**Kick-off: floor-mounted six-axis handling arm, 400 kg payload**

Our dealers keep losing foundry and press-shop jobs because we have no arm for engine blocks, dies and loaded pallets. We need a heavy six-axis robot arm, floor mounted, for 300 arms a year. The controller cabinet exists and is not part of this project.

**What it must do**
- Carry 400 kg, with a reach of 2,942 mm from the turning axis to the wrist centre.
- Hold load moments of 2,989 N m about wrist roll and bend, and 1,343 N m about twist.
- Serve stations all the way round its base.
- Move its three main axes at 85°/s or more, roll and bend at 70°/s, and twist at 150°/s.
- Return to a taught point within 0.1 mm, approached the same way each time.
- Work two shifts a day, with lubrication done in place.

**Where it works**
- The wrist reaches into coolant and wash spray: IP67. The rest stands in a dry hall: IP30.

**What it must fit**
- Floor plates with eight M20 anchors, at 640 × 540 mm and 540 × 640 mm spacings.
- Tools to ISO 9409-1: 250 mm circle, six M12, 160 mm pilot, 12 mm pin.
- The cabinet's 200 V three-phase supply, at no more than 7 kVA, and its 24 V brake outputs. One air line must reach the elbow.

**Limits**
- The arm weighs at most 3,200 kg, so that dealers can set it with the trucks they have.
- A dealer's two fitters must be able to change any one motor, or the whole wrist, on site without opening the rest of the arm.
- Factory cost: €50,000 an arm, without the cabinet.

Processes and suppliers are open.

---

## What 400 kg does at 2.9 m

The payload weighs 3,924 N, and with the tool pointing down it hangs under the wrist centre. At full reach the wrist centre lies 2,542 mm ahead of a shoulder set 400 mm forward of the turning axis. In a plain serial arm the shoulder would hold 3,924 × 2.542 = 10.0 kN m for the payload alone. This moment, the mass limit and the 7 kVA supply shape the layout.

With a 1,050 mm lower arm at 61° lean and a wrist centre 1,605 mm ahead of the elbow and 250 mm above it, reach is 400 + 1,050 sin 61° + √(1,605² + 250²) = 2,942.7 mm.

## Sharing the load between two shoulder drives

| Choice | Taken | Rejected, and why |
|---|---|---|
| Elbow drive | Crank at the shoulder, link to the elbow housing's tail | Drive at the elbow: lifts about 105 kg of motor and reducer, and the shoulder holds 10.0 kN m |
| Balance of the lower arm | Two nested springs | Weight 0.6 m below the shoulder: 5,200 / (9.81 × 0.6 × sin 61°) = 1,010 kg, which breaks the mass limit |
| Wrist motors | Behind the elbow, with three concentric shafts | At the wrist: 51 kg moved 2.1 m forward adds 1.05 kN m to axis 3, and the motors sit in the spray |
| Axis 1 motor | 237.5 mm off centre, with spur gears | On centre: blocks the cable passage |
| Axis 1 stop | Swinging lever | Fixed post: takes its own width out of the full turn |
| Large structure | Sand castings | Welded boxes: each needs cutting, welding and stress relief before the same machining, which works against the €50,000 |

With the parallelogram the payload asks 3,924 × 1.05 × sin 61° = 3.6 kN m of axis 2, and 3,924 × 1.624 = 6.4 kN m of axis 3.

## Balancing both drives

A 530 kg counterweight on the crank sits about 1.12 m from the shoulder and gives 530 × 9.81 × 1.12 = 5.8 kN m. Our foundry will not pour a solid block that thick, so a comb core leaves nine pockets 30 mm wide. They cost nearly 100 kg of balance.

The springs have 25 and 19 mm wire and are 560 mm long when free. Their rod is pinned 230 mm from the shoulder and is shortest with the arm upright. They give about 10 kN there and 23 kN at full lean, where the lever is 228 mm: 23 × 0.228 = 5.2 kN m. Steel springs need no gas refill from a dealer.

## Torque and speed, axis by axis

The main motors give 38 N m and the wrist motors 16 N m, and all turn at up to 3,500 rpm. Rated 5.5 and 3 kW, they hold those torques only to about 1,400 and 1,800 rpm. Motor figures are before losses.

| Axis | Needed, N m | Motor × ratio | Reducer rating | Speed |
|---|---|---|---|---|
| 1 | acceleration | 38 × 206 = 7,800 | 4,900 | 102°/s |
| 2 | 4,500 (estimate) | 38 × 201 = 7,600 | 7,000 | 97°/s |
| 3 | 6,500 (estimate) | 38 × 201 = 7,600 | 7,000 | 97°/s |
| 4 | 2,989 and the wrist's own weight | 16 × 243 = 3,900 | 3,100 | 80°/s |
| 5 | 2,989 and the wrist's own weight | 16 × 249 = 4,000 | 3,100 | 80°/s |
| 6 | 1,343 | 16 × 120 = 1,900 | 1,400 | 172°/s |

On axis 1 the payload at the flange has an inertia of 400 × 3.23² = 4,200 kg m². The 12,000 N m peak brings that to full speed in 0.6 s; the arm's own inertia lengthens this.

## Shoulder and pivots

Each shoulder motor stands on a plate over its cycloidal reducer, and its shaft plugs into the reducer's input. The near reducer turns the lower arm. The far one turns the crank through a hub that passes through the arm's far prong. The crank's own two bearings float endwise, so only the reducers locate the shoulder along its axis.

The elbow and both link pivots use pairs of taper roller bearings, preloaded by shims under the caps. Two stub pins enter the middle piece from either side and one M16 screw draws them together, so neither pin has to pass through both sides of the fork.

## A wrist that comes off whole

The three wrist pinions mesh with wheels at one centre distance, 130 mm: 26:78, 34:70 and 42:62 teeth at module 2.5. The outer tube drives roll. The middle tube and inner shaft end in splines that slide into stubs with their own bearings. Twelve M12 screws therefore release the wrist without opening the forearm. The inner shaft is thinnest at the root of its spline, 16.5 mm thick: at peak, 3,000 / 81 = 37 N m gives 42 MPa there.

O-rings, lip seals and one gasket close the wrist against spray.

## Making 300 a year

| Pieces | Material | Process and its demands |
|---|---|---|
| Base, gearcases, motor plates, counterweight | Grey iron | Sand cast and milled; 1° draft |
| Turning head, lower arm, crank, drive hub, link, balancer housing, elbow housing, forearm, wrist body, tilting housing | Ductile iron | Sand cast and machined; openings support and clear the cores |
| Spur gears | 42CrMo4 | Turned, hobbed, teeth induction hardened and superfinished |
| Elbow and link pins, crank axle, balancer rod, stubs, cross shafts | 42CrMo4 | Turned and ground |
| Drive shafts | C45 | Drawn stock, ground; loose rings form the bearing shoulders |
| Caps, cartridges, cable tube, adapter, tool flange | C45 | Turned |
| Rod guide | Phosphor bronze | Turned |
| Balancer springs | Spring steel | Coiled, peened, preset |
| Wrist cover; gear cover | A356; 5052 aluminium | Sand cast; laser cut |
| Panels, small covers; boxes | S235; DC01 sheet | Laser cut; also bent |

Patterns suit this volume, and ductile iron goes where shock and bending are high. Motors, reducers, bearings, mitre gears, seals and connectors are bought.

## Cables and air

Six lines rise through an 84 mm tube on axis 1 and make a free loop that takes the twist. The main motor leads run unbroken from the base sockets. The arm harness and air hose hang in a slack loop at the shoulder, run inside the lower arm and arch round the elbow pivot. Nothing runs along the forearm.

## Assembly and service

1. Anchor the base; fit the axis 1 reducer, the head and its gears.
2. Fit the lower arm and near reducer, then the balancer, crank, far reducer and the three main motors.
3. Pin on the elbow housing and link; add counterweight and forearm.
4. Slide in the outer tube from the rear and fit the axis 4 reducer, then the two inner shafts, the gearcase and the wrist motors.
5. Draw in the harness and bolt on the wrist, built and shimmed on the bench.

The shoulder motors' shafts slide out of their keyed sockets, and the axis 1 motor lifts off with its half of the coupling. Wrist motors leave with their pinions: the largest is 110 mm across and passes a 114.3 mm pilot. The brake leaves with its motor, so the arm must be propped first. A prop under the forearm can't hold axis 3: unloaded, the counterweight outweighs it by 6,400 + 2,989 − 6,500 = 2,900 N m. So two hardened pins, of which the model has only the holes yet, come with the arm; each holds its axis both ways, with the payload off, and is tied in.

- **Axis 3:** with the elbow square, a 20 mm pin goes through a tab on the fork into the elbow housing, 114 mm from the pivot. The forearm is then fast to the lower arm, which axis 2's brake holds. 2,900 / 0.114 = 25 kN puts 81 MPa on the pin; one of 8 mm, enough to set the zero, would see about 500 MPa.
- **Axis 2:** with the arm upright, an 8 mm pin goes through the head's top lug into the lower arm. Forearm and springs have no lever there. The lower arm's own weight, less than 60 mm off the axis, asks at most 230 × 9.81 × 0.06 = 140 N m, or 0.5 kN at the pin.

An axis whose motor is dead is brought to its pin on a hoist with the brake let off: axis 2 slung at the elbow, axis 3 at the counterweight. The greased pivots have inlets and outlets.

## Check against the brief

- **Payload and reach:** reach met, 2,942 mm. Carrying 400 kg is to be tested: with full wrist moment, axis 3 is estimated to sit at its 6,500 N m rating, 38% of peak.
- **Wrist moments:** twist met, 1,343 of the drive's rated 1,400 N m. Roll and bend missed at rated torque: the load alone takes 2,989 of 3,000 N m, and the wrist's own weight comes on top (16 × 9.81 × 0.23 = 36 N m from the axis 6 reducer alone), so the worst pose draws on the 6,000 N m peak. Both drives need a higher rating, worked out with the whole wrist's weight; the counterweight must grow with them, as axis 3 has no rated torque to spare.
- **Stations all round:** met, ±180°.
- **Speeds:** met, but for full-load lifts only if the 7 kVA is a mean and the motors can be overloaded that far: 97°/s on the slowest main axis, 80°/s on roll and bend, 172°/s on twist. At full load and the brief's speeds, axis 3 asks 6,500 × 1.48 = 9.6 kW of a 5.5 kW motor; roll or bend asks 2,989 × 1.22 = 3.6 kW and twist 1,343 × 2.62 = 3.5 kW of 3 kW ones. The motors' short-time torque curves must be checked for this, and larger motors fitted where they fall short.
- **Return within 0.1 mm:** to be tested. The two axis 1 meshes have 0.2 mm of backlash each; 0.4 / 125 / 37 × 2,942 = 0.25 mm at the wrist if the approach reverses.
- **Two shifts:** life to be tested; the grease points serve it.
- **IP67 wrist, IP30 elsewhere:** to be tested.
- **Floor plates, tool flange, 200 V and 24 V supplies, air line:** met: eight M20 anchors at 640 × 540 and 540 × 640 mm; 250 mm circle with six M12, 160 mm pilot and 12 mm pin; 200 V motors with 24 V brakes; a hose to a port on the elbow housing.
- **7 kVA:** missed in bursts: in a full-load lift at 97°/s, axis 3 alone takes 6,500 × 1.69 = 11 kW. The mean is to be tested; the balancing serves it. May the buyer's 7 kVA be read as a mean? If not, such lifts fall below 85°/s.
- **Mass:** met as drawn, 2,840 kg; the changes still to come may add 360 kg at most.
- **Motor or wrist change on site:** met by layout, with axes 2 and 3 locked by their pins; time to be tested.
- **€50,000:** not costed. Sand castings, unground spur gear teeth and shafts from drawn stock serve it.

Weak spots I don't accept:
- The axis 1 stop isn't shown to hold the drive's 12,000 N m peak, and won't take a full-speed run: the payload alone brings ½ × 400 × 5.75² = 6.6 kJ at the flange. Controller limits and brakes must prevent that, and a stop that has been hit is inspected. The lever, its pin and the buffers must also be redesigned to hold that peak and to absorb such a run at full load and reach; their travel is to be worked out with the arm's own inertia, and may need a bigger base.
- The fastest gear mesh runs at 19 m/s on unground teeth and needs a noise and heat run before release. If it fails, the axis 6 pinion and wheel must be ground or their lubricant changed.

A weak spot I accept:
- Bores in line on two sides of a casting are cut in two set-ups, so the second is probed from the first.

The model that follows doesn't have the stronger axis 1 stop, the two locking pins or the larger roll and bend drives with their heavier counterweight yet. We won't release it for building until all of these are in, the motors' torque curves are checked, the fastest gear mesh has passed its run and the buyer has accepted either 7 kVA as a mean or slower full-load lifts.

design.py (build123d, millimetres) builds the pieces and their assembly, and ends with product, the parts list, where each made piece names the folder of its shop programs. Its other words: bodies: what moves as one, the first standing still; joins: how the copies of a body hold; joints: a tree, each at 0 in the pose drawn; stops: copies that meet at the end of a range; loops: pins that close a linkage; couples: gears, screws, belts and cables; springs: their two ends; cables: drawn only; order: each copy with the way it comes from, and how far; show: about six seconds of the product at work; stands: false if it is held, hung or bolted down; mounted: what a wall, door or bench holds; yearly: how many are made in a year; spec: the ratings, loads, sizes and flows of such a product; drives: what moves each axis; tools: tool points with their payload; tolerances: datums, sizes and fits that matter, by piece. Part 1 of 6:

FILE: design.py
"""Six-axis parallel-link handling robot: 400 kg payload, 2942 mm reach."""
import math
from collections import namedtuple
from functools import cache

from build123d import *

# ---------------------------------------------------------------- how sizes are written
# A face is named by the way it looks ("-Y") and its level on that axis; a point on it is the other two coordinates.
# A corner of an outline is (u, v), or (u, v, r): rounded with r, or chamfered if r is negative.
WAY = {"+X": (1, 0, 0), "-X": (-1, 0, 0), "+Y": (0, 1, 0), "-Y": (0, -1, 0), "+Z": (0, 0, 1), "-Z": (0, 0, -1)}
SIDES = (("-Y", -1), ("+Y", 1))   # near: axis 2, far: axis 3
PITCH = {3: 0.5, 4: 0.7, 5: 0.8, 6: 1, 8: 1.25, 10: 1.5, 12: 1.75, 16: 2, 20: 2.5, 24: 3}
CLEARANCE = {3: 3.4, 4: 4.5, 5: 5.5, 6: 6.6, 8: 9, 10: 11, 12: 13.5, 16: 17.5, 20: 22}
COUNTERBORE = {6: 11, 8: 15, 10: 18, 12: 20, 16: 26, 20: 33}
CAP_HEAD = {3: (5.5, 2.5), 4: (7, 3), 5: (8.5, 4), 6: (10, 5), 8: (13, 6), 10: (16, 8), 12: (18, 10), 16: (24, 14), 20: (30, 17)}  # ISO 4762: head, key
LEAD = 1            # lead-in chamfer of seats and spigots
CORD = 2.5          # of all O-rings
SEAL_LEAD = 3.5     # chamfer that squeezes an O-ring by 18 %
GLAND = (3.3, 2)    # width and depth of a groove that squeezes it by 20 %
PRESS = 0.03        # interference of pressed pins and hubs
DRIVE_FIT = 0.06    # of the crank axle, the rod pin and the lever pin
BUSH_FIT = 0.09     # of the rod guide, whose bore closes by 0.07
BALL_FIT = 0.012    # a bearing's ring that turns against its load is this tight, and the other ring this loose
END_PLAY = 0.3      # of a shaft between two bearings
SLIP = 0.05         # play of pilots, off the spigot
ROD_PLAY = 0.15     # of the balancer's rod, before its guide is pressed in
WIDE_SLIP = 0.2     # of large pilots, and of bores that only clear
RIM = 1.5           # round or chamfer at the rim of a milled pad, where a hand meets it
DRAFT = 1           # degrees, of cast walls; the castings' inside corners get R3 on the pattern
Holes = namedtuple("Holes", "kind face level points size depth sink through")
Seat = namedtuple("Seat", "face level at steps lead")  # a stepped bore: steps are (diameter, depth)


def tapped(face, level, points, m, depth, through=False):
    return Holes("tap", face, level, points, m, depth, 0, through)


def clear(face, level, points, m, depth, sink=0):
    return Holes("clear", face, level, points, m, depth, sink, True)


def drilled(face, level, points, d, depth, through=True):
    return Holes("drill", face, level, points, d, depth, 0, through)


def reamed(face, level, points, d, depth, through=False):
    return Holes("ream", face, level, points, d, depth, 0, through)


def grease_way(face, level, at, depth, d=6):
    """The thread of a flush plug, and the passage behind it."""
    return [tapped(face, level, [at], 10, 13), drilled(face, level, [at], d, depth)]


def dowel_hole(face, level, at, slides=False):
    return reamed(face, level, [at], DRIVE_DOWEL[0] + SLIP * slides, DRIVE_DOWEL[1] / 2 + 1)


def zero_holes(face, level, points, d=5, depth=8):
    """They take the pin or gauge that sets an axis to zero."""
    return reamed(face, level, points, d, depth)


def polar(r, angle, at=(0, 0)):
    return at[0] + r * math.cos(math.radians(angle)), at[1] + r * math.sin(math.radians(angle))


def circle_of(d, angles, at=(0, 0)):
    """Points on a pitch circle: at the given angles, or so many evenly spaced and straddling the first axis."""
    if isinstance(angles, int):
        angles = [(k + 0.5) * 360 / angles for k in range(angles)]
    return [polar(d / 2, a, at) for a in angles]


def quarters(*angles):
    return [a + q for q in (0, 90, 180, 270) for a in angles]


def corners_of(u, v, at=(0, 0)):
    return [(at[0] + a * u, at[1] + b * v) for a, b in ((1, 1), (-1, 1), (-1, -1), (1, -1))]


def box(u0, v0, u1, v1, r=0):
    return [(u0, v0, r), (u1, v0, r), (u1, v1, r), (u0, v1, r)]


def both_sides(half):
    """Closes an outline that is symmetric about u = 0."""
    return half + [(-c[0], *c[1:]) for c in reversed(half)]


def ring_section(bore, outside, z0, z1, c=0.5):
    return box(bore / 2, z0, outside / 2, z1, -c)


def clip_groove(d, z, side):
    """Corners of a circlip's groove in a shaft or bore of diameter d, from its working flank at z toward side."""
    clip = CIRCLIPS[round(d)]
    return [(d / 2, z), (clip.groove / 2, z), (clip.groove / 2, z + side * clip.width), (d / 2, z + side * clip.width)]


# ---------------------------------------------------------------- skeleton and pose
SHOULDER = (400, 900)
ARM_LENGTH = 1050
CRANK_LENGTH = 510
FOREARM_RISE = 250
FOREARM_LENGTH = 1605
FLANGE_REACH = 290
LEAN = 37.5
FORE = (0, FOREARM_RISE)
TAIL = (-CRANK_LENGTH, 0)
ELBOW = (0, ARM_LENGTH)

# ---------------------------------------------------------------- bought units
BEARINGS = {"6004": (20, 42, 12, 69), "6204": (20, 47, 14, 106), "6205": (25, 52, 15, 128), "6304": (20, 52, 15, 140), "6006": (30, 55, 13, 116), "6008": (40, 68, 15, 190), "6308": (40, 90, 23, 630),
            "6904": (20, 37, 9, 38), "6011": (55, 90, 18, 390), "6012": (60, 95, 18, 420), "6918": (90, 125, 18, 570), "32010": (50, 80, 20, 370), "32014": (70, 110, 25, 840),
            "2216": (80, 140, 40, 2400), "1840": (200, 250, 24, 2600)}  # bore, outside, width, grams
ROLLERS = {"32010": "tapered roller bearing 32010", "32014": "tapered roller bearing 32014", "2216": "sealed spherical roller bearing BS2-2216-2RS", "1840": "cylindrical roller bearing NU 1840 C3"}
SEPARABLE = ("1840",)   # both its rings are tight; the inner one has no ribs, so that it slides into the rollers and takes no thrust
TIGHT_OUTSIDE = ("6205", "6918")
HOUSED = {size: outside + (-PRESS if size in SEPARABLE else -BALL_FIT if size in TIGHT_OUTSIDE else BALL_FIT) for size, (_, outside, *_) in BEARINGS.items()}
HOUSED["2216"] = BEARINGS["2216"][1] + SLIP   # G7: its outer ring slides, and takes no thrust
JOURNAL = {size: d + (PRESS if size in ROLLERS else -BALL_FIT if size in TIGHT_OUTSIDE else BALL_FIT) for size, (d, *_) in BEARINGS.items()}
HUB_PLAY = 0.03   # off the seat of a keyed hub that goes on inside the robot: it slides on by hand, so that no bearing takes a press's force
DOWEL_D, DOWEL_SLIP_D = 10, 10.05
DRIVE_DOWEL = (12, 28)   # clocks a piloted flange, and backs up the friction of its screws
MOTOR_SQUARE, MOTOR_PILOT, MOTOR_FLANGE = 180, 114.3, 18   # 180 servo flange
MOTOR_BOLTS, MOTOR_COLLAR, ROTOR_SHOULDER = 200, 4, 5
MOTOR_RING = 122   # bore of the O-ring in the face round a motor's pilot
MOTOR_HOLES = clear("-Z", -MOTOR_FLANGE, circle_of(MOTOR_BOLTS, 4), 12, MOTOR_FLANGE)
Motor = namedtuple("Motor", "body stator brake encoder shaft shaft_length key key_top")
MAIN_MOTOR = Motor(176, 188, 270, 306, 35, 79, 10, 20.5)
MAIN_SOCKET = MAIN_MOTOR.shaft + 0.02   # G7: the keyed shaft slides in, so that a motor draws off alone
WRIST_MOTOR = Motor(160, 92, 152, 190, 28, 58, 8, 17)
# The spur gears are cut to size from quenched and tempered steel. Only their teeth are then hardened, by induction, which hardly moves them, and superfinished, not ground
MODULE, BACKLASH, GEAR_FACE = 2.5, 0.1, 20   # backlash: off each tooth
SPLINE_MODULE, SPLINE_LENGTH, SPLINE_PLAY = 1, 48, 0.04   # 20 degree involute splines
COUPLING_D, COUPLING_JAW, COUPLING_HUB, COUPLING_BORE = 65, 20, 32, 24   # jaw coupling, size 28
BIG_KEY, SMALL_KEY, SLIDING_KEY = (8, 7, 22, 4), (6, 6, 18, 3.5), (8, 7, 45, 4)   # DIN 6885 A: width, height, length, depth in the shaft
BUFFER = (40, 14, 8, 12)   # diameter, height, stud, its length
Circlip = namedtuple("Circlip", "groove width thickness rim")
CIRCLIPS = {20: Circlip(19, 1.3, 1.2, 2.6), 25: Circlip(23.9, 1.3, 1.2, 3), 80: Circlip(76.5, 2.65, 2.5, 7.4),   # DIN 471, by shaft
            52: Circlip(55, 2.15, 2, 4.7), 62: Circlip(65, 2.15, 2, 5.5), 68: Circlip(71, 2.65, 2.5, 6.1), 95: Circlip(98.5, 3.15, 3, 8.1), 125: Circlip(129, 4.15, 4, 10)}   # DIN 472, by bore
Socket = namedtuple("Socket", "flange bolts cut")
POWER_SOCKET, ENCODER_SOCKET = Socket(140, 130, 112), Socket(80, 70, 48)   # Han 24B and 6B bulkhead housings
SOCKET_WIDTH, SOCKET_DEPTH, SOCKET_LEVERS = Socket(43, 32, 35), 22, 57   # the width over their two locking levers
CLAMP, CLAMP_PITCH, CLAMP_RISE = (30, 67, 40), 36, 18.5   # DIN 3015-3 twin clamp, size 3
MOTOR_LEAD_D, WRIST_POWER_D, ENCODER_D, ARM_HARNESS_D, AIR_D, ENCODER_LEAD_D, EARTH_D = 20, 22, 16, 25, 8, 18, 6
MAIN_LEADS, WRIST_LEADS = (MOTOR_LEAD_D, ENCODER_LEAD_D), (13, 7)   # to each motor: power with brake, and encoder
TIE, LEAD_CLIP, PAIR_GAP = (8, 1.5), (15, 2.5), 1   # width and thickness of the bands round such a pair
GROMMET_OVER, EARTH_TAG = 1, 2

# ---------------------------------------------------------------- base
FOOT, FOOT_T = 385, 40
FOOT_OUTLINE = [(FOOT, FOOT, 14), (208, FOOT, 14), (150, 290), (290, 150), (FOOT, 208, 14)]
BASE_DISC, BASE_RING, BASE_TOP, BASE_DECK = 720, 574, 112, 80
BASE_REAR, BASE_HALF, BASE_WALL = -556, 110, 18
BASE_BOX = [(BASE_REAR, 8), (-240, 8), (-240, 172), (-422, 172, 10), (-424, 252, 4), (BASE_REAR + 5, 252)]
BASE_POST, POST_INSIDE, POST_FLOOR = [(BASE_REAR + 5, 240), (-452, 240), (-454, 340, 5), (-520, 340, 5), (-522, 308, 4), (BASE_REAR + 6.5, 298, 4)], 72, 296
BASE_PADS = {"+Y": [(-550, 18), (-350, 18), (-350, 42), (-300, 42), (-300, 170), (-550, 170)], "-X": box(-102, 12, 102, 128)}   # the seats of panel and hatch
BASE_DISH = [(298, 30, 4), (344, 30, 4), (346, 42), (296, 42)]
BASE_ROOM = [(BASE_REAR + BASE_WALL, 26, 8), (-180, 26), (-180, 64), (-304, 64, 6), (-304, 154, 12), (-442, 154, 12), (-442, 234, 12), (BASE_REAR + BASE_WALL + 4, 234, 12)]
PANEL_AT, PANEL_WINDOW = (-425, 106), [(-528, 40, 8), (-388, 40, 4), (-378, 50, 4), (-316, 50, 8), (-316, 150, 4), (-528, 150, 8)]   # the connectors face the far side
HATCH_AT, HATCH_WINDOW = (0, 70), box(-70, 34, 70, 106, 12)
LEVER_AT, LEVER_Z, LEVER_T, LEVER_SHANK, LEVER_BORE, LEVER_HUB, LEVER_SWING = (-475, 0), 312, 25, 36, 44, 68, 38
# The head's nose swings the lever until its tail meets a buffer squarely, half a degree past either end of axis 1
LEVER_TAIL, LEVER_HIT, LEVER_BUFFER_Z = 20, 50, 320   # the tail's half width, and how far behind the pin it meets the buffer
LEVER_STOPS = {side: tapped(face, side * (LEVER_TAIL + BUFFER[1]) + y, [(x - LEVER_HIT, LEVER_BUFFER_Z)], 8, 16)   # each in a frame that is turned as the lever then is
               for face, side in (("+Y", -1), ("-Y", 1)) for x, y in [polar(LEVER_AT[0], side * LEVER_SWING)]}
POST_FACE = [polar(LEVER_TAIL + BUFFER[1], 90 - LEVER_SWING, polar(-run, -LEVER_SWING)) for run in (LEVER_HIT + 23, LEVER_HIT - 22)]   # the buffer's seat, from the pin
POST_GAP = [(LEVER_AT[0] + x, y) for y, x in both_sides([(POST_FACE[0][1], -100), *(p[::-1] for p in POST_FACE), (66, 40)])]
LEVER_BOSS = [(-444, -34, 14), (-444, 34, 14), (-511, 34, 33), (-511, -34, 33)]
SPRING_POST, LEVER_SPRING_AT = 10, -61
LEVER_THREAD, SPRING_THREAD = tapped("-Z", 0, [(LEVER_SPRING_AT, 0)], 5, 10), tapped("+Z", BASE_BOX[-1][1], [(LEVER_AT[0] + LEVER_SPRING_AT, 0)], 5, 10)
LEVER_SPRING_WIRE, LEVER_SPRING_D, LEVER_SPRING_COILS, LEVER_SPRING_FREE, LEVER_SPRING_FITTED = 1, 9, 17, 32, LEVER_Z - SPRING_THREAD.level - 2 * SPRING_POST
POINTER_Z, POINTER_T, POINTER_BOLTS = 288, 3, [(-436, -13), (-436, 13)]   # the pointer shows axis 1's zero, at a hole in the turntable's rim
POINTER = [(-443, -21, 3), (-428, -21, 3), (-420, -8), (-376, -8), (-361, -1), (-361, 1), (-376, 8), (-420, 8), (-428, 21, 3), (-443, 21, 3)]
POINTER_HOLES = clear("+Z", POINTER_T, POINTER_BOLTS, 5, POINTER_T)
ANCHORS = clear("+Z", FOOT_T, corners_of(320, 270) + corners_of(270, 320), 20, FOOT_T, 1)
ANCHOR_WASHER = (21, 32, 3)
ANCHOR_GRIP = FOOT_T - ANCHORS.sink + ANCHOR_WASHER[2]
TURN_CASE_BOLTS, TURN_CARRIER_BOLTS, TURN_SPIGOT = circle_of(520, 24), circle_of(250, 18), 470
TUBE_BOLTS = circle_of(120, 4)
PANEL_BOLTS, HATCH_BOLTS = corners_of(82, 67, (-33, 11)), corners_of(90, 46)
BASE_SEATS = [Seat("+Z", BASE_TOP, (0, 0), [(TURN_SPIGOT, BASE_TOP - BASE_DECK), (100, 48)], SEAL_LEAD), Seat("+Z", LEVER_Z, LEVER_AT, [(LEVER_SHANK, 45)], LEAD)]
BASE_JACKS = drilled("+Z", FOOT_T, corners_of(355, 355), 8.5, FOOT_T)
BASE_TOOLING = drilled("+Z", FOOT_T - 4, corners_of(72, 368) + corners_of(24, 368), 8.5, FOOT_T - 12)
BASE_HOLES = [ANCHORS, tapped("+Z", BASE_TOP, TURN_CASE_BOLTS, 12, 25), tapped("+Z", BASE_DECK, TUBE_BOLTS, 6, 16, True)]
BASE_EARTH = tapped("+Y", BASE_WALL - BASE_HALF, [(-505, 130)], 6, 11)
BASE_OUTLET = grease_way("+Y", BASE_RING / 2 + 1, (0, BASE_DECK + 5), 56)
BASE_SIDE_HOLES = [tapped("+Y", BASE_HALF, [(PANEL_AT[0] + u, PANEL_AT[1] - v) for u, v in PANEL_BOLTS], 6, 12), tapped("-X", BASE_REAR, [(u, HATCH_AT[1] + v) for u, v in HATCH_BOLTS], 6, 12),
                   BASE_EARTH, *BASE_OUTLET, tapped("+Z", POINTER_Z, POINTER_BOLTS, 5, 12), SPRING_THREAD]
PANEL_T, HATCH_OUTLINE = 6, box(-100, -56, 100, 56, 6)
PANEL_OUTLINE = [(-124, -64, 6), (123, -64, 6), (123, 63, 6), (73, 63, 6), (73, 87, 6), (-124, 87, 6)]   # its second coordinate runs downward
SOCKETS, AIR_PORT = [(POWER_SOCKET, (-36, -21), 0), (POWER_SOCKET, (-36, 43), 0), (ENCODER_SOCKET, (87, -14), 90)], (87, 46)   # each with its place and turn
BOARD_SIZE, BOARD_BOLTS, BOARD_T, BOARD_PLUG, STANDOFF = (90, 62), corners_of(40, 26), 1.6, (-38, 0), 10
CELLS = [(-14, 10), (-14, -10)]   # the plus pins of two AA holders
CELL_PEGS = [(x + u, y + v) for x, y in CELLS for u, v in ((2.75, 6), (49.25, -6))]
PANEL_HOLES, HATCH_HOLES = (clear("+Z", PANEL_T, bolts, 6, PANEL_T) for bolts in (PANEL_BOLTS, HATCH_BOLTS))
SOCKET_HOLES = clear("+Z", PANEL_T + 5, [p for socket, at, turn in SOCKETS for p in corners_of(*(socket.bolts / 2, SOCKET_WIDTH.bolts / 2)[::-1 if turn else 1], at)], 4, 5)
PANEL_THREADS = [tapped("+Z", PANEL_T, SOCKET_HOLES.points, 4, PANEL_T, True), tapped("+Z", PANEL_T, [AIR_PORT], 16, PANEL_T, True)]
HATCH_THREADS = tapped("+Z", PANEL_T, BOARD_BOLTS, 3, PANEL_T, True)
LEVER_OUTLINE = [(x, -y, r) for y, x, r in both_sides([(12, 104, 11), (LEVER_TAIL, -10, 0), (LEVER_TAIL, -68, 8)])][::-1]
LEVER_PIN = [(0, -42), ((LEVER_SHANK + DRIVE_FIT) / 2, -42, -LEAD), ((LEVER_SHANK + DRIVE_FIT) / 2, 0), (LEVER_BORE / 2 - 0.3, 0), (LEVER_BORE / 2 - 0.3, LEVER_T + 1), (33, LEVER_T + 1, -1), (33, LEVER_T + 14, -3), (0, LEVER_T + 14)]
CABLE_TUBE = [(42, -8, -3), (50 - SLIP / 2, -8, -LEAD), (50 - SLIP / 2, 0), (68, 0, -0.5), (68, 10, -0.5), (50, 10), (50, 395, -2), (42, 395, 3)]  # its mouth is rounded for the cables
CABLE_TUBE_HOLES = clear("+Z", 10, TUBE_BOLTS, 6, 10)
# where each line passes the grommet in the tube's foot, and its diameter
IN_TUBE = {"motor 1": ((-18, 23), MOTOR_LEAD_D), "motor 2": ((18, 23), MOTOR_LEAD_D), "wrist power": ((-18, 0), WRIST_POWER_D), "encoders": ((18, 0), ENCODER_D),
           "motor 3": ((18, -23), MOTOR_LEAD_D), "air": ((-18, -23), AIR_D)}

# ---------------------------------------------------------------- axis 1 and the turning head
TURN_FLANGE_TOP, TURN_TOP, TURN_PILOT, TURN_HOLLOW = 140, 298, 380, 152
DECK, HEAD_UNDER = 338, 292
TURNTABLE = [(0, HEAD_UNDER), (239, HEAD_UNDER, -6), (241, 200), (259, 200, -2), (261, 281, -5), (358, 281, 6), (358, 302, 6), (340, 306, 3), (338, 330, 8), (300, DECK - 5), (0, DECK - 5)]
RIM_PAD, RIM_PAD_ARC = [(325, 290), (357, 290), (356, 330, 4), (325, 330)], (270, 297)
STOP_NOSE = [(330, -36), (436, -10, 11), (436, 10, 11), (330, 36)]
DOG_THREADS = tapped("-Z", 281, [(332, -60), (332, 60)], 12, 24)   # for a dog that narrows axis 1's range; screws close them
TURN_TEETH = (18, 36, 100)   # pinion, idler, centre gear
TURN_BEARING = 249           # direction of the axis 1 motor
IDLER_AT = polar(MODULE * (TURN_TEETH[1] + TURN_TEETH[2]) / 2, TURN_BEARING)
PINION_AT = polar(MODULE * (TURN_TEETH[0] + TURN_TEETH[1]) / 2, TURN_BEARING, IDLER_AT)
TURN_GEAR_Z, TURN_GEAR_FACE, TURN_MOTOR_Z, TURN_CASE_TOP = 352, 30, 547, 470
TURN_CASE_EARS = circle_of(324, [20, 70, 110, 180, 310]) + circle_of(216, [0, 180], PINION_AT)
TURN_CASE_DOWELS, TURN_CASE_DOWEL_HOLE = circle_of(324, [0]), 10.2   # the idler pin locates the case and sets both meshes; this dowel only clocks it
CHEEK_IN, CHEEK_OUT, RING, RING_SEAT = 316, 420, 440, 380
LEG_SECTIONS = [(320, 40, 330, 256, 284, 176), (392, 118, 334, 256, 324, 240), (464, 175, 354, 273, 364, 306), (536, 199, 376, 296, 404, 358),
                (608, 207, 397, 317, 444, 395), (680, 208, 401, 321, 484, 401), (752, 208, 401, 321, 524, 401)]  # z; rear x, outer y, inner y; front x, outer y
LEG_T, LEG_RECESS_DEPTH = 80, 12
LEG_WINDOW = [(242, 682, 14), (242, 532, 26), (324, 526, 26), (385, 640, 20), (385, 682, 10)]
LEG_RECESS = [(222, 690), (222, 482, 26), (322, 474, 26), (424, 690)]
TRUNNION, BALANCER_Y, YOKE_HALF, YOKE_T = (-208, 798), 287, 149, 32
YOKE_SIDE = [(-300, 876, 78), (-130, 876, 78), (-136, 320), (-312, 320), (-312, 410, 40), (-326, 480, 40), (-326, 590, 40)]
YOKE_OUTER_SIDE = [(-292, 876, 78), (-126, 876, 78), (-135, 470, 20), (-305, 470, 20)]
YOKE_RECESS = [(-312, 606, 14), (-225, 610, 14), (-225, 438, 12), (-266, 438, 12), (-306, 540, 30)]
FRONT_LUG = [(590, 952), (646, 952, 6), (672, 905, 40), (652, 818, 20), (570, 776), (575, 860)]
REAR_LUG = [(240, 1037), (161, 1037, 6), (163, 955, 10), (200, 905)]
TOP_LUG = [(412, 1100), (416, 1164, 6), (495, 1164, 8), (495, 1080)]
TOP_LUG_EAR = box(478, 1150, 497, 1170, 8)
ARM_BUFFERS = [((646, -339), 922), ((176, -339), 1016)]   # place and seat height
CRANK_BUFFERS, CRANK_STOP_Z = [(-274, 60), (-274, -60)], 402
CRANK_STOP = [(-298, 325), (-298, 344), (-323, 344, 3), (-323, 375, 8), (-294, CRANK_STOP_Z, 3), (-252, CRANK_STOP_Z, 4), (-246, 325)]
ARM_ZERO = (48, 253)   # a pin through the top lug enters the upright arm here
ZERO_BOSS, ZERO_BOSS_Y = (SHOULDER[0] + ARM_ZERO[0], SHOULDER[1] + ARM_ZERO[1]), -411
BOX_PLATE, BOX_PLATE_RIB = [(57, 872, 8), (200, 872), (205, 700), (72, 700, 4), (72, 778), (57, 778, 4)], box(66, 858, 160, 870, 4)
BOX_PLATE_Y = -332
HEAD_BOX = [(70, 668), (195, 668), (195, 778), (172, 820), (172, 853), (70, 853)]
HEAD_BOX_BOLTS, HEAD_BOX_DEPTH, SHEET = [(86, 840), (158, 840)], 90, 2
HEAD_BLOCK, HEAD_BLOCK_T = box(74, 740, 191, 776, 3), 84   # the block that the encoders and the arm harness plug into, from below
BIG_PLUG, SMALL_PLUG, PLUG_PITCH, HEAD_PLUG_Z = 36, 30, 41, 696   # over their cord grips
HEAD_PLUGS = {name: ((91 + PLUG_PITCH * column, BOX_PLATE_Y - 21 - PLUG_PITCH * row), d) for name, column, row, d in (
    ("encoders", 0, 0, SMALL_PLUG), ("encoder 3", 1, 0, SMALL_PLUG), ("arm harness", 2, 0, BIG_PLUG), ("encoder 1", 0, 1, SMALL_PLUG), ("wrist power", 1, 1, BIG_PLUG), ("encoder 2", 2, 1, SMALL_PLUG))}
HEAD_BLOCK_HOLES = clear("-Y", BOX_PLATE_Y - HEAD_BLOCK_T, [(92, 762), (172, 762)], 6, HEAD_BLOCK_T, 46)
SHOULDER_CASE_ANGLES, SHOULDER_CASE_CIRCLE, SHOULDER_SPIGOT = quarters(0, 30, 45, 60), 350, 324
SHOULDER_CARRIER_BOLTS, SHOULDER_CARRIER, CARRIER_Y = circle_of(236, 12), 280, 306
PIN_FLANGE_CIRCLE, TRUNNION_SEAT, BALANCER_PIN = 86, 60, 50
PILLAR, PILLARS = 180, [((200, -100), -90), ((282, -75), 90)]   # the places and directions of two stacks of cable clamps
HEAD_EARTH = tapped("-Y", BOX_PLATE_Y, [(122, 806)], 6, 16, True)
HEAD_BOLTS = clear("+Z", DECK, TURN_CARRIER_BOLTS, 16, DECK - TURN_TOP, 17)
HEAD_TOOLING = drilled("+Z", DECK - 5, circle_of(640, [12, 100, 205, 348]), 9, DECK - 5 - 281)
HEAD_SEATS = {
    "under": [Seat("-Z", HEAD_UNDER, (0, 0), [(TURN_PILOT, TURN_TOP - HEAD_UNDER), (164, DECK - HEAD_UNDER)], LEAD)],
    "deck": [Seat("+Z", DECK, PINION_AT, [(HOUSED["6204"], 16), (38, 19)], LEAD)],
    **{face: [Seat(face, s * CHEEK_OUT, SHOULDER, [(386, CHEEK_OUT - RING_SEAT), (SHOULDER_SPIGOT, CHEEK_OUT - CHEEK_IN)], 2)] for face, s in (("-Y", -1), ("+Y", 1))},
    "yoke": [Seat(face, BALANCER_Y + s * (YOKE_HALF + YOKE_T), TRUNNION, [(TRUNNION_SEAT, YOKE_T)], LEAD) for face, s in (("-Y", -1), ("+Y", 1))]}
HEAD_HOLES = {
    "deck": [HEAD_BOLTS, tapped("+Z", DECK, TURN_CASE_EARS, 10, 18), reamed("+Z", DECK, TURN_CASE_DOWELS, DOWEL_D, 16), reamed("+Z", DECK, [IDLER_AT], 25, 24)],
    **{face: [tapped(face, s * RING_SEAT, circle_of(SHOULDER_CASE_CIRCLE, SHOULDER_CASE_ANGLES, SHOULDER), 12, 25)] for face, s in (("-Y", -1), ("+Y", 1))},
    "yoke": [tapped(seat.face, seat.level, circle_of(PIN_FLANGE_CIRCLE, 6, TRUNNION), 8, 16) for seat in HEAD_SEATS["yoke"]],
    "jig": [HEAD_TOOLING, *(tapped("+Z", z, [at], 8, 14) for at, z in ARM_BUFFERS), tapped("+Z", CRANK_STOP_Z, CRANK_BUFFERS, 8, 14), tapped("-Y", BOX_PLATE_Y, HEAD_BOX_BOLTS + HEAD_BLOCK_HOLES.points, 6, 16, True),
            drilled("-Y", -408, [(471, 1155), (471, 1143), (485, 1149)], 5, 8, False), tapped("+Z", DECK - 5, [at for at, _ in PILLARS], 8, 16), HEAD_EARTH, DOG_THREADS,
            zero_holes("-X", -358, [(0, POINTER_Z + POINTER_T)]), reamed("-Y", ZERO_BOSS_Y, [ZERO_BOSS], 8, 49, True)]}
TURN_CASE_FLOOR, PINION_BEARING_Z = 392, 394   # the gearcase holds the upper ends of pinion and idler pin
TURN_CASE_SEATS = [Seat("+Z", TURN_MOTOR_Z, PINION_AT, [(MOTOR_PILOT, 12)], LEAD), Seat("+Z", TURN_CASE_TOP, (0, 0), [(120, 13), (106, 22)], LEAD),
                   Seat("-Z", TURN_CASE_FLOOR, PINION_AT, [(HOUSED["6006"], PINION_BEARING_Z + 13 + END_PLAY - TURN_CASE_FLOOR), (48, 21)], LEAD)]
TURN_CASE_SCREWS = clear("+Z", DECK + 16, TURN_CASE_EARS, 10, 16)
TURN_CASE_PLUG = tapped("+Z", 440, [polar(105, 300)], 10, 14, True)
TURN_CASE_HOLES = [TURN_CASE_SCREWS, tapped("+Z", TURN_MOTOR_Z, circle_of(MOTOR_BOLTS, 4, PINION_AT), 12, 25, True), TURN_CASE_PLUG, reamed("-Z", DECK, TURN_CASE_DOWELS, TURN_CASE_DOWEL_HOLE, 16, True),
                   reamed("-Z", TURN_CASE_FLOOR, [IDLER_AT], 20, 26)]
CENTRE_GEAR_BOLTS = circle_of(128, 8)
CENTRE_GEAR = [(53, 4), (75, 4), (75, 0, -LEAD), (MODULE * (TURN_TEETH[2] + 2) / 2, 0), (MODULE * (TURN_TEETH[2] + 2) / 2, TURN_GEAR_FACE), (108, TURN_GEAR_FACE, -1), (108, 18), (53, 18, -1)]
CENTRE_GEAR_HOLES = clear("+Z", 18, CENTRE_GEAR_BOLTS, 8, 14)
IDLER_RIB, IDLER_BORE, IDLER_TIP = 4, HOUSED["6205"] / 2, MODULE * (TURN_TEETH[1] + 2) / 2
IDLER_LOW, IDLER_HIGH = -IDLER_RIB / 2, TURN_GEAR_FACE + IDLER_RIB / 2
IDLER = [(IDLER_BORE, IDLER_LOW, -0.5), (38, IDLER_LOW), (38, 0), (IDLER_TIP, 0), (IDLER_TIP, TURN_GEAR_FACE), (38, TURN_GEAR_FACE), (38, IDLER_HIGH), (IDLER_BORE, IDLER_HIGH, -0.5),
         (IDLER_BORE, IDLER_HIGH - 15), (23, IDLER_HIGH - 15), (23, IDLER_LOW + 15), (IDLER_BORE, IDLER_LOW + 15)]
IDLER_LIFT, IDLER_ROOF = TURN_GEAR_Z - DECK, 422
IDLER_CLIP = IDLER_LIFT + IDLER_HIGH + END_PLAY
IDLER_PIN = [(0, -22), (12.5 + PRESS / 2, -22, -LEAD), (12.5 + PRESS / 2, 0), (16, 0), (16, IDLER_LIFT + IDLER_LOW), (JOURNAL["6205"] / 2, IDLER_LIFT + IDLER_LOW),
             *clip_groove(JOURNAL["6205"], IDLER_CLIP, 1), (JOURNAL["6205"] / 2, IDLER_CLIP + 4, -LEAD), (10 - BALL_FIT, IDLER_CLIP + 4),
             (10 - BALL_FIT, TURN_CASE_FLOOR - DECK + 24, -LEAD), (0, TURN_CASE_FLOOR - DECK + 24)]
JAWS_END = MAIN_MOTOR.shaft_length + COUPLING_JAW
PINION_SHOULDER = TURN_MOTOR_Z - JAWS_END - COUPLING_HUB - TURN_GEAR_Z
PINION_TOP = PINION_SHOULDER + COUPLING_HUB - 0.5   # an end screw clamps the coupling's hub against the shoulder
PINION_THREAD, COUPLING_WASHER = tapped("+Z", PINION_TOP, [(0, 0)], 8, 20), (8.4, 29, 3)
COUPLING_SET_SCREW = tapped("+X", COUPLING_D / 2, [(0, 42)], 8, COUPLING_D / 2 - MAIN_MOTOR.key_top, True)   # of the motor's hub; it bears on the key
PINION_KEY = PINION_SHOULDER + COUPLING_HUB / 2
TURN_PINION = [(0, -30), (JOURNAL["6204"] / 2, -30, -LEAD), (JOURNAL["6204"] / 2, -16), (14, -16), (14, 0), (MODULE * (TURN_TEETH[0] + 2) / 2, 0), (MODULE * (TURN_TEETH[0] + 2) / 2, TURN_GEAR_FACE), (18, TURN_GEAR_FACE),
               (18, PINION_BEARING_Z - TURN_GEAR_Z), (JOURNAL["6006"] / 2, PINION_BEARING_Z - TURN_GEAR_Z), (JOURNAL["6006"] / 2, PINION_SHOULDER, -0.5),
               ((COUPLING_BORE - HUB_PLAY) / 2, PINION_SHOULDER), ((COUPLING_BORE - HUB_PLAY) / 2, PINION_TOP, -LEAD), (0, PINION_TOP)]

# ---------------------------------------------------------------- shoulder drives
CASE_FLANGE, CASE_FLANGE_T, CASE_PILOT = 376, 25, 300
PLATE_Y, PLATE_T, PLATE_PAD = RING_SEAT + CASE_FLANGE_T, 20, 57
PLATE_PAD_OUTLINE = box(-115, -115, 115, 115, -32)
PLATE_SCREWS = clear("+Z", PLATE_T, circle_of(SHOULDER_CASE_CIRCLE, SHOULDER_CASE_ANGLES), 12, PLATE_T, 6)
PLATE_PLUG, PLATE_OUTLET = (tapped("+Z", 42, [(0, y)], 10, 16, True) for y in (134, -134))
PLATE_JACKS = drilled("+Z", PLATE_T, circle_of(344, quarters(15)), 6.8, PLATE_T)
PLATE_SEATS = [Seat("-Z", 0, (0, 0), [(CASE_PILOT, 13)], SEAL_LEAD), Seat("+Z", PLATE_PAD, (0, 0), [(MOTOR_PILOT, PLATE_PAD - 26)], LEAD)]
PLATE_HOLES = [PLATE_SCREWS, PLATE_PLUG, PLATE_OUTLET, tapped("+Z", PLATE_PAD, circle_of(MOTOR_BOLTS, 4), 12, PLATE_PAD - 26, True),
               drilled("+Z", PLATE_PAD, [(100, 58)], 6.8, 8, False)]
SHOULDER_CARRIER_HOLES = clear("+Z", 104, SHOULDER_CARRIER_BOLTS, 20, 104, 24)
CARRIER_RINGS = {"Inner carrier O-ring": 200, "Outer carrier O-ring": 265}   # in the reducer's output face, on both sides of its screws
GUARD_OUTLINE, GUARD_DEPTH = [(-24, 62), (24, 62), (24, 172), (-24, 172)], 40
GUARD_BOLTS = [(-12, 71), (12, 71)]

# ---------------------------------------------------------------- pivots of elbow and link
# Two stub pins slide into the middle link and are drawn against it by one screw. They run in tapered roller bearings in the fork, preloaded by a shim under each cap
FORK_IN, FORK_OUT, CRANK_IN, CRANK_OUT, LINK_EYE_HALF = 116, 160, 41, 80, 37
ELBOW_CAP_CIRCLE, LINK_CAP_CIRCLE = 148, 108
Pivot = namedtuple("Pivot", "bearing middle inside fork collar seal cap cap_t circle screw jacks")
ELBOW_PIVOT = Pivot("32014", 113, FORK_IN, FORK_OUT, 85, 105, 170, 12, ELBOW_CAP_CIRCLE, 8, [0, 180])
LINK_PIVOT = Pivot("32010", LINK_EYE_HALF, CRANK_IN, CRANK_OUT, 60, 75, 130, 10, LINK_CAP_CIRCLE, 6, [110, 290])
CAP_SPIGOT, PIVOT_SHIM, PIVOT_SEAL, GREASE_GAP = 4, 1, 8, 4


def shim_level(pivot):
    """Levels are taken from the middle of the link."""
    return pivot.fork - CAP_SPIGOT - PIVOT_SHIM


def bearing_level(pivot):
    return shim_level(pivot) - BEARINGS[pivot.bearing][2]


def seal_level(pivot):
    return bearing_level(pivot) - GREASE_GAP - PIVOT_SEAL


def fork_seat(pivot, face, side, at):
    """The bearing's seat, then the seal's: that is pressed in first, against a lip."""
    floor = pivot.fork - seal_level(pivot)
    return Seat(face, side * pivot.fork, at, [(HOUSED[pivot.bearing], floor - PIVOT_SEAL), (pivot.seal, floor), (pivot.seal - 6, pivot.fork - pivot.inside)], LEAD)


# ---------------------------------------------------------------- lower arm (z along it, x forward)
ARM_REAR, ARM_WALL = -62, 18
ARM_ROWS = [*((z, 182, 200, 54, 14) for z in range(0, 276, 55)), (330, 182, 200, 54, 14), (385, 182, 194, 54, 17), (440, 182, 168, 54, 25), (495, 182, 135, 54, 35), (550, 182, 123, 53, 39),
            (605, 182, 122, 52, 40), (660, 182, 122, 51, 39), (715, 180, 123, 48, 32), (770, 171, 127, 44, 21), (825, 157, 137, 38, 15), (880, 141, 149, 32, 14), (935, 123, 156, 27, 14),
            (990, 104, 157, 22, 14), (1045, 82, 157, 18, 14)]   # z, front face, half width, and the widths of the front and the rear chamfer
ARM_CHAMFER, ARM_BLEND = 35, 6   # the chamfers' angle to the arm's side, and the radius at their edges
PRONG_IN, PRONG_OUT, PRONG_D, ARM_HUB = 154, 208, 390, 296
NEAR_HUB_Y, FAR_HUB_Y = -312, 260
ELBOW_BOSS = 172
CRANK_GAP = [(-260, -260), (260, -260), (260, 190), (60, 215, 60), (-260, 235)]
FORK_GAP = [(-120, 828), (-40, 828, 10), (-20, 912, 30), (60, 894), (220, 894), (220, 1200), (-120, 1200)]
# arm and elbow housing fold onto buffers some 65 degrees to either side of square
FOLD_SHELF, FOLD_SEAT, FOLD_BUFFERS = [(84, 894), (150, 894), (150, 840), (84, 878)], 903, [(105, -62), (105, 62)]
FOLD_LIP = [(ARM_REAR + 2, 815), (ARM_REAR + 2, 819), (-40, 864, 3), (-28, 864, 3), (-44, 800)]
# a scoop in each side runs in under the elbow's boss: its floor falls from the arm's flank while the cheek swells, and its walls lean outward
SCOOP_START, SCOOP_FALL, SCOOP_LEAN, SCOOP_BLEND = (812, 134), 3.5, 24, 8   # z and half width where it begins
ARM_SCOOP = [(-4, -36, 14), (112, -36, 14), (44, 190, 14), (3, 190, 14)]   # its floor, from there
ARM_STOP_BOSS = [(0, 242, 6), (78, 242, 6), (78, 325, 8), (24, 325, 8), (-22, 292, 8)]
ROD_PIN_AT = (-227, -38)   # the balancer is shortest with the arm upright
ARM_LEVER = [(-100, 85), (-292, 4, 42), (-277, -96, 42), (-70, -110)]
LEVER_IN, LEVER_OUT = PRONG_OUT, FAR_HUB_Y
AXLE_BEARING_Y, HUB_BEARING_Y = -160, 217   # the crank runs in both prongs; neither bearing takes thrust
HUB_SEAL = 15
HUB_SEAL_Y = HUB_BEARING_Y - GREASE_GAP - HUB_SEAL
# grease goes in at the front, on the outer side of the far bearing's rollers, and comes out underneath on their inner side
HUB_GREASE = [grease_way("+X", ARM_HUB / 2, (FAR_HUB_Y - HUB_SEAL - GREASE_GAP / 2, 0), 25, 4), grease_way("-Z", -ARM_HUB / 2, (0, HUB_BEARING_Y - GREASE_GAP / 2), 35, 4)]
ARM_ZERO_TAB, ELBOW_ZERO = box(-30, ARM_LENGTH + 60, 30, ARM_LENGTH + 140, 15), (0, 114)   # on the far cheek
LOCK_PIN = 20   # it sets the elbow square, and holds axis 3 while its motor is off
ARM_HAND, ARM_HAND_Y, ARM_COVER, ARM_WINDOW = (44, 710), 136, (68, 88), (48, 68)   # a hand hole on the far side
ARM_COVER_HOLES = clear("+Z", 3, corners_of(ARM_COVER[0] - 10, ARM_COVER[1] - 10), 6, 3)
ARM_SEATS = {"-Y": [Seat("-Y", NEAR_HUB_Y, (0, 0), [(SHOULDER_CARRIER, -NEAR_HUB_Y - CARRIER_Y)], LEAD), fork_seat(ELBOW_PIVOT, "-Y", -1, ELBOW),
                    Seat("-Y", -PRONG_OUT, (0, 0), [(HOUSED["2216"], PRONG_OUT - PRONG_IN)], 0)],
             "+Y": [Seat("+Y", FAR_HUB_Y, (0, 0), [(HOUSED["1840"], FAR_HUB_Y - HUB_BEARING_Y), (230, FAR_HUB_Y - HUB_SEAL_Y)], LEAD),
                    fork_seat(ELBOW_PIVOT, "+Y", 1, ELBOW), Seat("+Y", LEVER_OUT, ROD_PIN_AT, [(BALANCER_PIN, LEVER_OUT - LEVER_IN)], LEAD)]}
ARM_TOOLING = drilled("+Y", PRONG_OUT, circle_of(344, [-20, -45, -70, -95, -120]), 9, 2 * PRONG_OUT)
ARM_CLAMPS = [tapped("+Y", -PRONG_IN, [(96, 256)], 8, 14), tapped("+Y", -94, [ARM_HAND], 8, 14)]   # the lower is screwed through a hole in the far wall
ELBOW_GREASE = [grease_way(face, level, (side * (bearing_level(ELBOW_PIVOT) - GREASE_GAP / 2), ARM_LENGTH), 34, 4) for face, level in (("-X", -ELBOW_BOSS / 2), ("+X", ELBOW_BOSS / 2)) for side in (-1, 1)]
ROD_PIN_GROOVE = 44
ROD_PIN_LOCK = tapped("-X", -287, [((LEVER_IN + LEVER_OUT) / 2, ROD_PIN_AT[1])], 12, 40, True)
ARM_HOLES = {"-Y": [tapped("-Y", -CARRIER_Y, SHOULDER_CARRIER_BOLTS, 20, 34), tapped("-Y", -FORK_OUT, circle_of(ELBOW_CAP_CIRCLE, 4, ELBOW), 8, 16)],
             "+Y": [tapped("+Y", FORK_OUT, circle_of(ELBOW_CAP_CIRCLE, 4, ELBOW), 8, 16)],
             "jig": [drilled("-Y", -355, [(43, 306), (57, 296), (69, 304), (70, 292), (70, 269), (67, 259)], 5, 10, False), *(drilled(face, s * 123, [(20, 600), (108, 600)], 6.8, 22) for face, s in (("-Y", -1), ("+Y", 1))),
                     drilled("+Y", PRONG_OUT, ARM_CLAMPS[0].points, 16, 34), *ARM_CLAMPS, ROD_PIN_LOCK, *(h for way in ELBOW_GREASE + HUB_GREASE for h in way), tapped("+Z", FOLD_SEAT, FOLD_BUFFERS, 8, 14),
                     tapped("+Y", ARM_HAND_Y, [(ARM_HAND[0] + u, ARM_HAND[1] + v) for u, v in ARM_COVER_HOLES.points], 6, 14), drilled("-Y", -240, [(-14, 228)], 5, 8, False),
                     zero_holes("-Y", -355, [ARM_ZERO], 8, 14), reamed("+Y", FORK_IN + 20, [(ELBOW_ZERO[0], ARM_LENGTH + ELBOW_ZERO[1])], LOCK_PIN, 20, True)]}

# ---------------------------------------------------------------- crank, counterweight and link
CRANK_HUB, CRANK_HUB_HALF = 202, 55
CRANK_SIDE = [(0, 35), (-306, 29, 40), (-628, 116, 110), (-803, 60), (-806, 64), (-955, 10), (-890, -172), (-866, -165), (-848, -216, 14), (-790, -236, 14),
              (-735, -95, 10), (-623, -42, 40), (-305, -136, 20), (0, -90)]
CRANK_PLAN = [(CRANK_HUB_HALF - 5, 10), (CRANK_HUB_HALF - 5, -255), (CRANK_OUT + 1, -306), (CRANK_OUT + 1, -1100)]   # half width, x
CRANK_WEB = [(-925, -50), (-914, -82), (-690, -46, 8), (-690, -16, 8)]
CRANK_GATE = 103   # a pad on the hub, where the gate is milled off
WEIGHT_TILT, WEIGHT_SEAT, WEIGHT_FLANGE_T = -20, -905, 27
WEIGHT_FLANGE, WEIGHT_SPOT = box(-130, 134, 130, 346), 88   # its back is milled outside this half width, for the screws
CRANK_RIB = box(-880, 243, -790, 259, 7)
WEIGHT_PAD = 70   # the flange bears outside this half width
CRANK_TOOLING = drilled("+Y", CRANK_OUT, [(-125, -25), (-275, -50)], 9, 2 * CRANK_OUT)
WEIGHT_BOLTS = [(y, 170 + 51 * k) for y in (-106, 106) for k in range(4)]
WEIGHT_SCREWS = clear("+X", WEIGHT_SEAT + WEIGHT_FLANGE_T, WEIGHT_BOLTS, 20, WEIGHT_FLANGE_T)
HUB_BOLTS, HUB_PILOT, HUB_DOWEL = circle_of(142, 12), 80, (0, 88)
LINK_GREASE_Y = bearing_level(LINK_PIVOT) - GREASE_GAP / 2   # between seal and bearing
CRANK_GREASE = [grease_way("+Z", 90, (-CRANK_LENGTH - 10, side * LINK_GREASE_Y), 54, 4) for side in (-1, 1)]
CRANK_SEATS = {face: [fork_seat(LINK_PIVOT, face, side, TAIL)] for face, side in SIDES}
CRANK_SEATS["+Y"].append(Seat("+Y", CRANK_HUB_HALF, (0, 0), [(HUB_PILOT, 2 * CRANK_HUB_HALF)], LEAD))
CRANK_HOLES = {face: [tapped(face, s * CRANK_OUT, circle_of(LINK_CAP_CIRCLE, 4, TAIL), 6, 14)] for face, s in (("-Y", -1), ("+Y", 1))}
CRANK_HOLES["+Y"] += [tapped("+Y", CRANK_HUB_HALF, HUB_BOLTS, 20, 38), dowel_hole("+Y", CRANK_HUB_HALF, HUB_DOWEL)]
AXLE_CLIP = BEARINGS["2216"][2] - AXLE_BEARING_Y
CRANK_AXLE = [(0, -40), ((HUB_PILOT + DRIVE_FIT) / 2, -40, -1.5), ((HUB_PILOT + DRIVE_FIT) / 2, CRANK_HUB_HALF), (46, CRANK_HUB_HALF, -1), (46, -AXLE_BEARING_Y, -1), (JOURNAL["2216"] / 2, -AXLE_BEARING_Y),
              *clip_groove(JOURNAL["2216"], AXLE_CLIP, 1), (JOURNAL["2216"] / 2, AXLE_CLIP + 8, -1.5), (0, AXLE_CLIP + 8)]
HUB_TOP, HUB_FLOOR = -NEAR_HUB_Y - CRANK_HUB_HALF, 36
HUB_SHOULDER, HUB_BACK = HUB_BEARING_Y + 24 - CRANK_HUB_HALF, FAR_HUB_Y + 5 - CRANK_HUB_HALF
DRIVE_HUB = [(25, -10), (HUB_PILOT / 2 - SLIP / 2, -10, -LEAD), (HUB_PILOT / 2 - SLIP / 2, 0), (99, 0, -2), (99, HUB_SHOULDER - 50), (JOURNAL["1840"] / 2, HUB_SHOULDER - 46),
             (JOURNAL["1840"] / 2, HUB_SHOULDER), (107, HUB_SHOULDER), (110, HUB_SHOULDER + 3), (110, HUB_BACK), (146, HUB_BACK, -1), (146, HUB_TOP, -1),
             (SHOULDER_CARRIER / 2, HUB_TOP, -LEAD), (SHOULDER_CARRIER / 2, HUB_TOP - 6), (87.5, HUB_TOP - 6, -1), (87.5, HUB_FLOOR), (25, HUB_FLOOR)]
HUB_SCREWS = clear("+Z", HUB_FLOOR, HUB_BOLTS, 20, HUB_FLOOR)
HUB_THREADS = tapped("+Z", HUB_TOP - 6, SHOULDER_CARRIER_BOLTS, 20, 34)
HUB_DOWEL_HOLE = dowel_hole("-Z", 0, (HUB_DOWEL[0], -HUB_DOWEL[1]), True)
WEIGHT_HALF = 450   # grey iron, 530 kg
WEIGHT_SIDE = [(WEIGHT_SEAT, 146, 22), (WEIGHT_SEAT, 392, 26), (-1150, 534, 50), (-1210, 476, 50), (-1290, 226, 24), (-1098, 226, 40), (-982, 146, 30)]
WEIGHT_PLAN = [(140, WEIGHT_SEAT), (144, WEIGHT_SEAT - 4), (WEIGHT_HALF + 2, WEIGHT_SEAT - 10, 46), (WEIGHT_HALF + 2, -1400)]

WEIGHT_CHANNEL = [(-880, 348), (-935, 348, 10), (-935, 392, 10), (-1180, 534), (-1180, 600), (-880, 600)]
# the foundry pours no solid block so thick: a comb core leaves walls and ribs of about 60 round nine pockets in the underside
WEIGHT_POCKETS, WEIGHT_POCKET_WIDTH, WEIGHT_RIB = 9, 30, 62
WEIGHT_POCKET = [(-964, 110, 10), (-964, 364, 14), (-1153, 474, 14), (-1170, 457, 14), (-1243, 180, 10)]
WEIGHT_THREADS = tapped("+X", WEIGHT_SEAT, WEIGHT_BOLTS, 20, 37)
WEIGHT_SIDE_HOLES = [h for face, s in (("-Y", -1), ("+Y", 1)) for h in (tapped(face, s * WEIGHT_HALF, [(-1169, 382), (-1039, 382)], 24, 30),
                                                                       tapped(face, s * WEIGHT_HALF, [(-1162, 431), (-1039, 431), (-1162, 261), (-972, 261)], 12, 20))]
LINK_HALF, LINK_EYE, LINK_STEP = 28, 116, 430
LINK_SIDE = [(54, 0), (50, 80, 200), (28, 155, 300), (5, 300, 300), (7, 945, 120), (50, 1030), (-30, 1085), (-93, 1012, 70), (-95, 280, 200), (-75, 115, 300), (-52, 0)]
LINK_SEATS = [Seat("-Y", -LINK_EYE_HALF, at, [(50, 2 * LINK_EYE_HALF)], LEAD) for at in ((0, 0), ELBOW)]
PIN_END, TIE_SEAT = 2, 50   # from the middle of the link: the pins' inner ends, and the head of their screw
TIE_THREAD = tapped("-Z", PIN_END, [(0, 0)], 16, 32)
LINK_CAP_PLUG = tapped("+Z", LINK_PIVOT.cap_t, [(0, -28)], 10, LINK_PIVOT.cap_t + 3, True)

# ---------------------------------------------------------------- balancer (z along its rod)
CAN_D, CAN_REAR, CAN_FRONT, CAN_MOUTH, CAN_CAP_T = 290, -210, 285, 244, 23
CAN = [(35, CAN_REAR), (CAN_D / 2, CAN_REAR, 22), (CAN_D / 2, CAN_FRONT), (CAN_MOUTH / 2 - 3, CAN_FRONT), (CAN_MOUTH / 2 - 3, CAN_FRONT - 30, 6), (132, CAN_FRONT - 50, 20), (132, CAN_REAR + 16, 14), (35, CAN_REAR + 16)]
CAN_BOLTS, CAN_LID_BOLTS = circle_of(268, 12), circle_of(92, 4)
CAN_RIB = [(140, -12), (CAN_D / 2 + 4, -4), (CAN_D / 2 + 4, 4), (140, 12)]
CAN_FLAT, CAN_BOSS, BUSH, BUSH_FLANGE = 144, 76, (50, 56, 15), (70, 2)
CAN_BOSS_IN = CAN_FLAT - BUSH[2] - 2   # the trunnions' bosses stay 9 clear of the outer spring and its plate
CAN_MOUTH_SEAT = Seat("+Z", CAN_FRONT, (0, 0), [(CAN_MOUTH, 36)], LEAD)
CAN_SEATS = [Seat(face, s * CAN_FLAT, (0, 0), [(BUSH[1], CAN_FLAT - CAN_BOSS_IN)], LEAD) for face, s in (("-Y", -1), ("+Y", 1))]
CAN_HOLES = [tapped("+Z", CAN_FRONT, CAN_BOLTS, 10, 21), tapped("-Z", CAN_REAR, CAN_LID_BOLTS, 6, 16, True)]
CAN_LID_D, CAN_LID_HOLES = 112, clear("+Z", 3, CAN_LID_BOLTS, 6, 3)
ROD_D, GUIDE_D, ROD_THREAD, ROD_PITCH = 50, 70, 30, 2
# the springs are shot peened and preset, with ground ends; each sits on a spigot at both ends
Spring = namedtuple("Spring", "wire outside coils on_cap on_plate")
SPRINGS, SPRING_FREE = {"outer": Spring(25, 236, 8, -8, -26), "inner": Spring(19, 174, 10.5, -14, -20)}, 560
OUTER_SPIGOT, INNER_SPIGOT = (s.outside / 2 - s.wire - 1 for s in SPRINGS.values())
CAP_FACE = SPRINGS["inner"].on_cap - 10
CAN_CAP = [(GUIDE_D / 2, CAP_FACE, -LEAD), (INNER_SPIGOT, CAP_FACE, -2), (INNER_SPIGOT, SPRINGS["inner"].on_cap), (OUTER_SPIGOT, SPRINGS["inner"].on_cap, -1), (OUTER_SPIGOT, SPRINGS["outer"].on_cap),
           (CAN_MOUTH / 2 - SLIP / 2, SPRINGS["outer"].on_cap, -LEAD), (CAN_MOUTH / 2 - SLIP / 2, 0), (CAN_D / 2, 0, -1), (CAN_D / 2, CAN_CAP_T, -4), (GUIDE_D / 2, CAN_CAP_T, -LEAD)]
CAN_CAP_HOLES = clear("+Z", CAN_CAP_T, CAN_BOLTS, 10, CAN_CAP_T, 11)
CAN_CAP_JACKS = tapped("+Z", CAN_CAP_T, circle_of(268, [0, 180]), 8, CAN_CAP_T, True)
# grease passes through the cap, round the guide and into a room behind the wiper
ROD_WIPER, GUIDE_GROOVE = (ROD_D, 60, 7), (7, 13)
CAP_GREASE = grease_way("+Y", CAN_D / 2, (0, sum(GUIDE_GROOVE) / 2), (CAN_D - GUIDE_D) / 2 + 1, 8.5)
GUIDE_SEAT, WIPER_Z = (GUIDE_D + BUSH_FIT) / 2, CAN_CAP_T - ROD_WIPER[2]
GUIDE = [(ROD_D / 2, -90, -LEAD), (42, -90, -2), (42, CAP_FACE), (GUIDE_SEAT, CAP_FACE), (GUIDE_SEAT, GUIDE_GROOVE[0]), *((GUIDE_D / 2 - 2, z) for z in GUIDE_GROOVE), (GUIDE_SEAT, GUIDE_GROOVE[1]),
         (GUIDE_SEAT, CAN_CAP_T, -LEAD), (ROD_WIPER[1] / 2, CAN_CAP_T, -0.5), (ROD_WIPER[1] / 2, WIPER_Z), (ROD_D / 2 + 1.5, WIPER_Z),
         (ROD_D / 2 + 1.5, GUIDE_GROOVE[0]), (ROD_D / 2, GUIDE_GROOVE[0] - 2)]
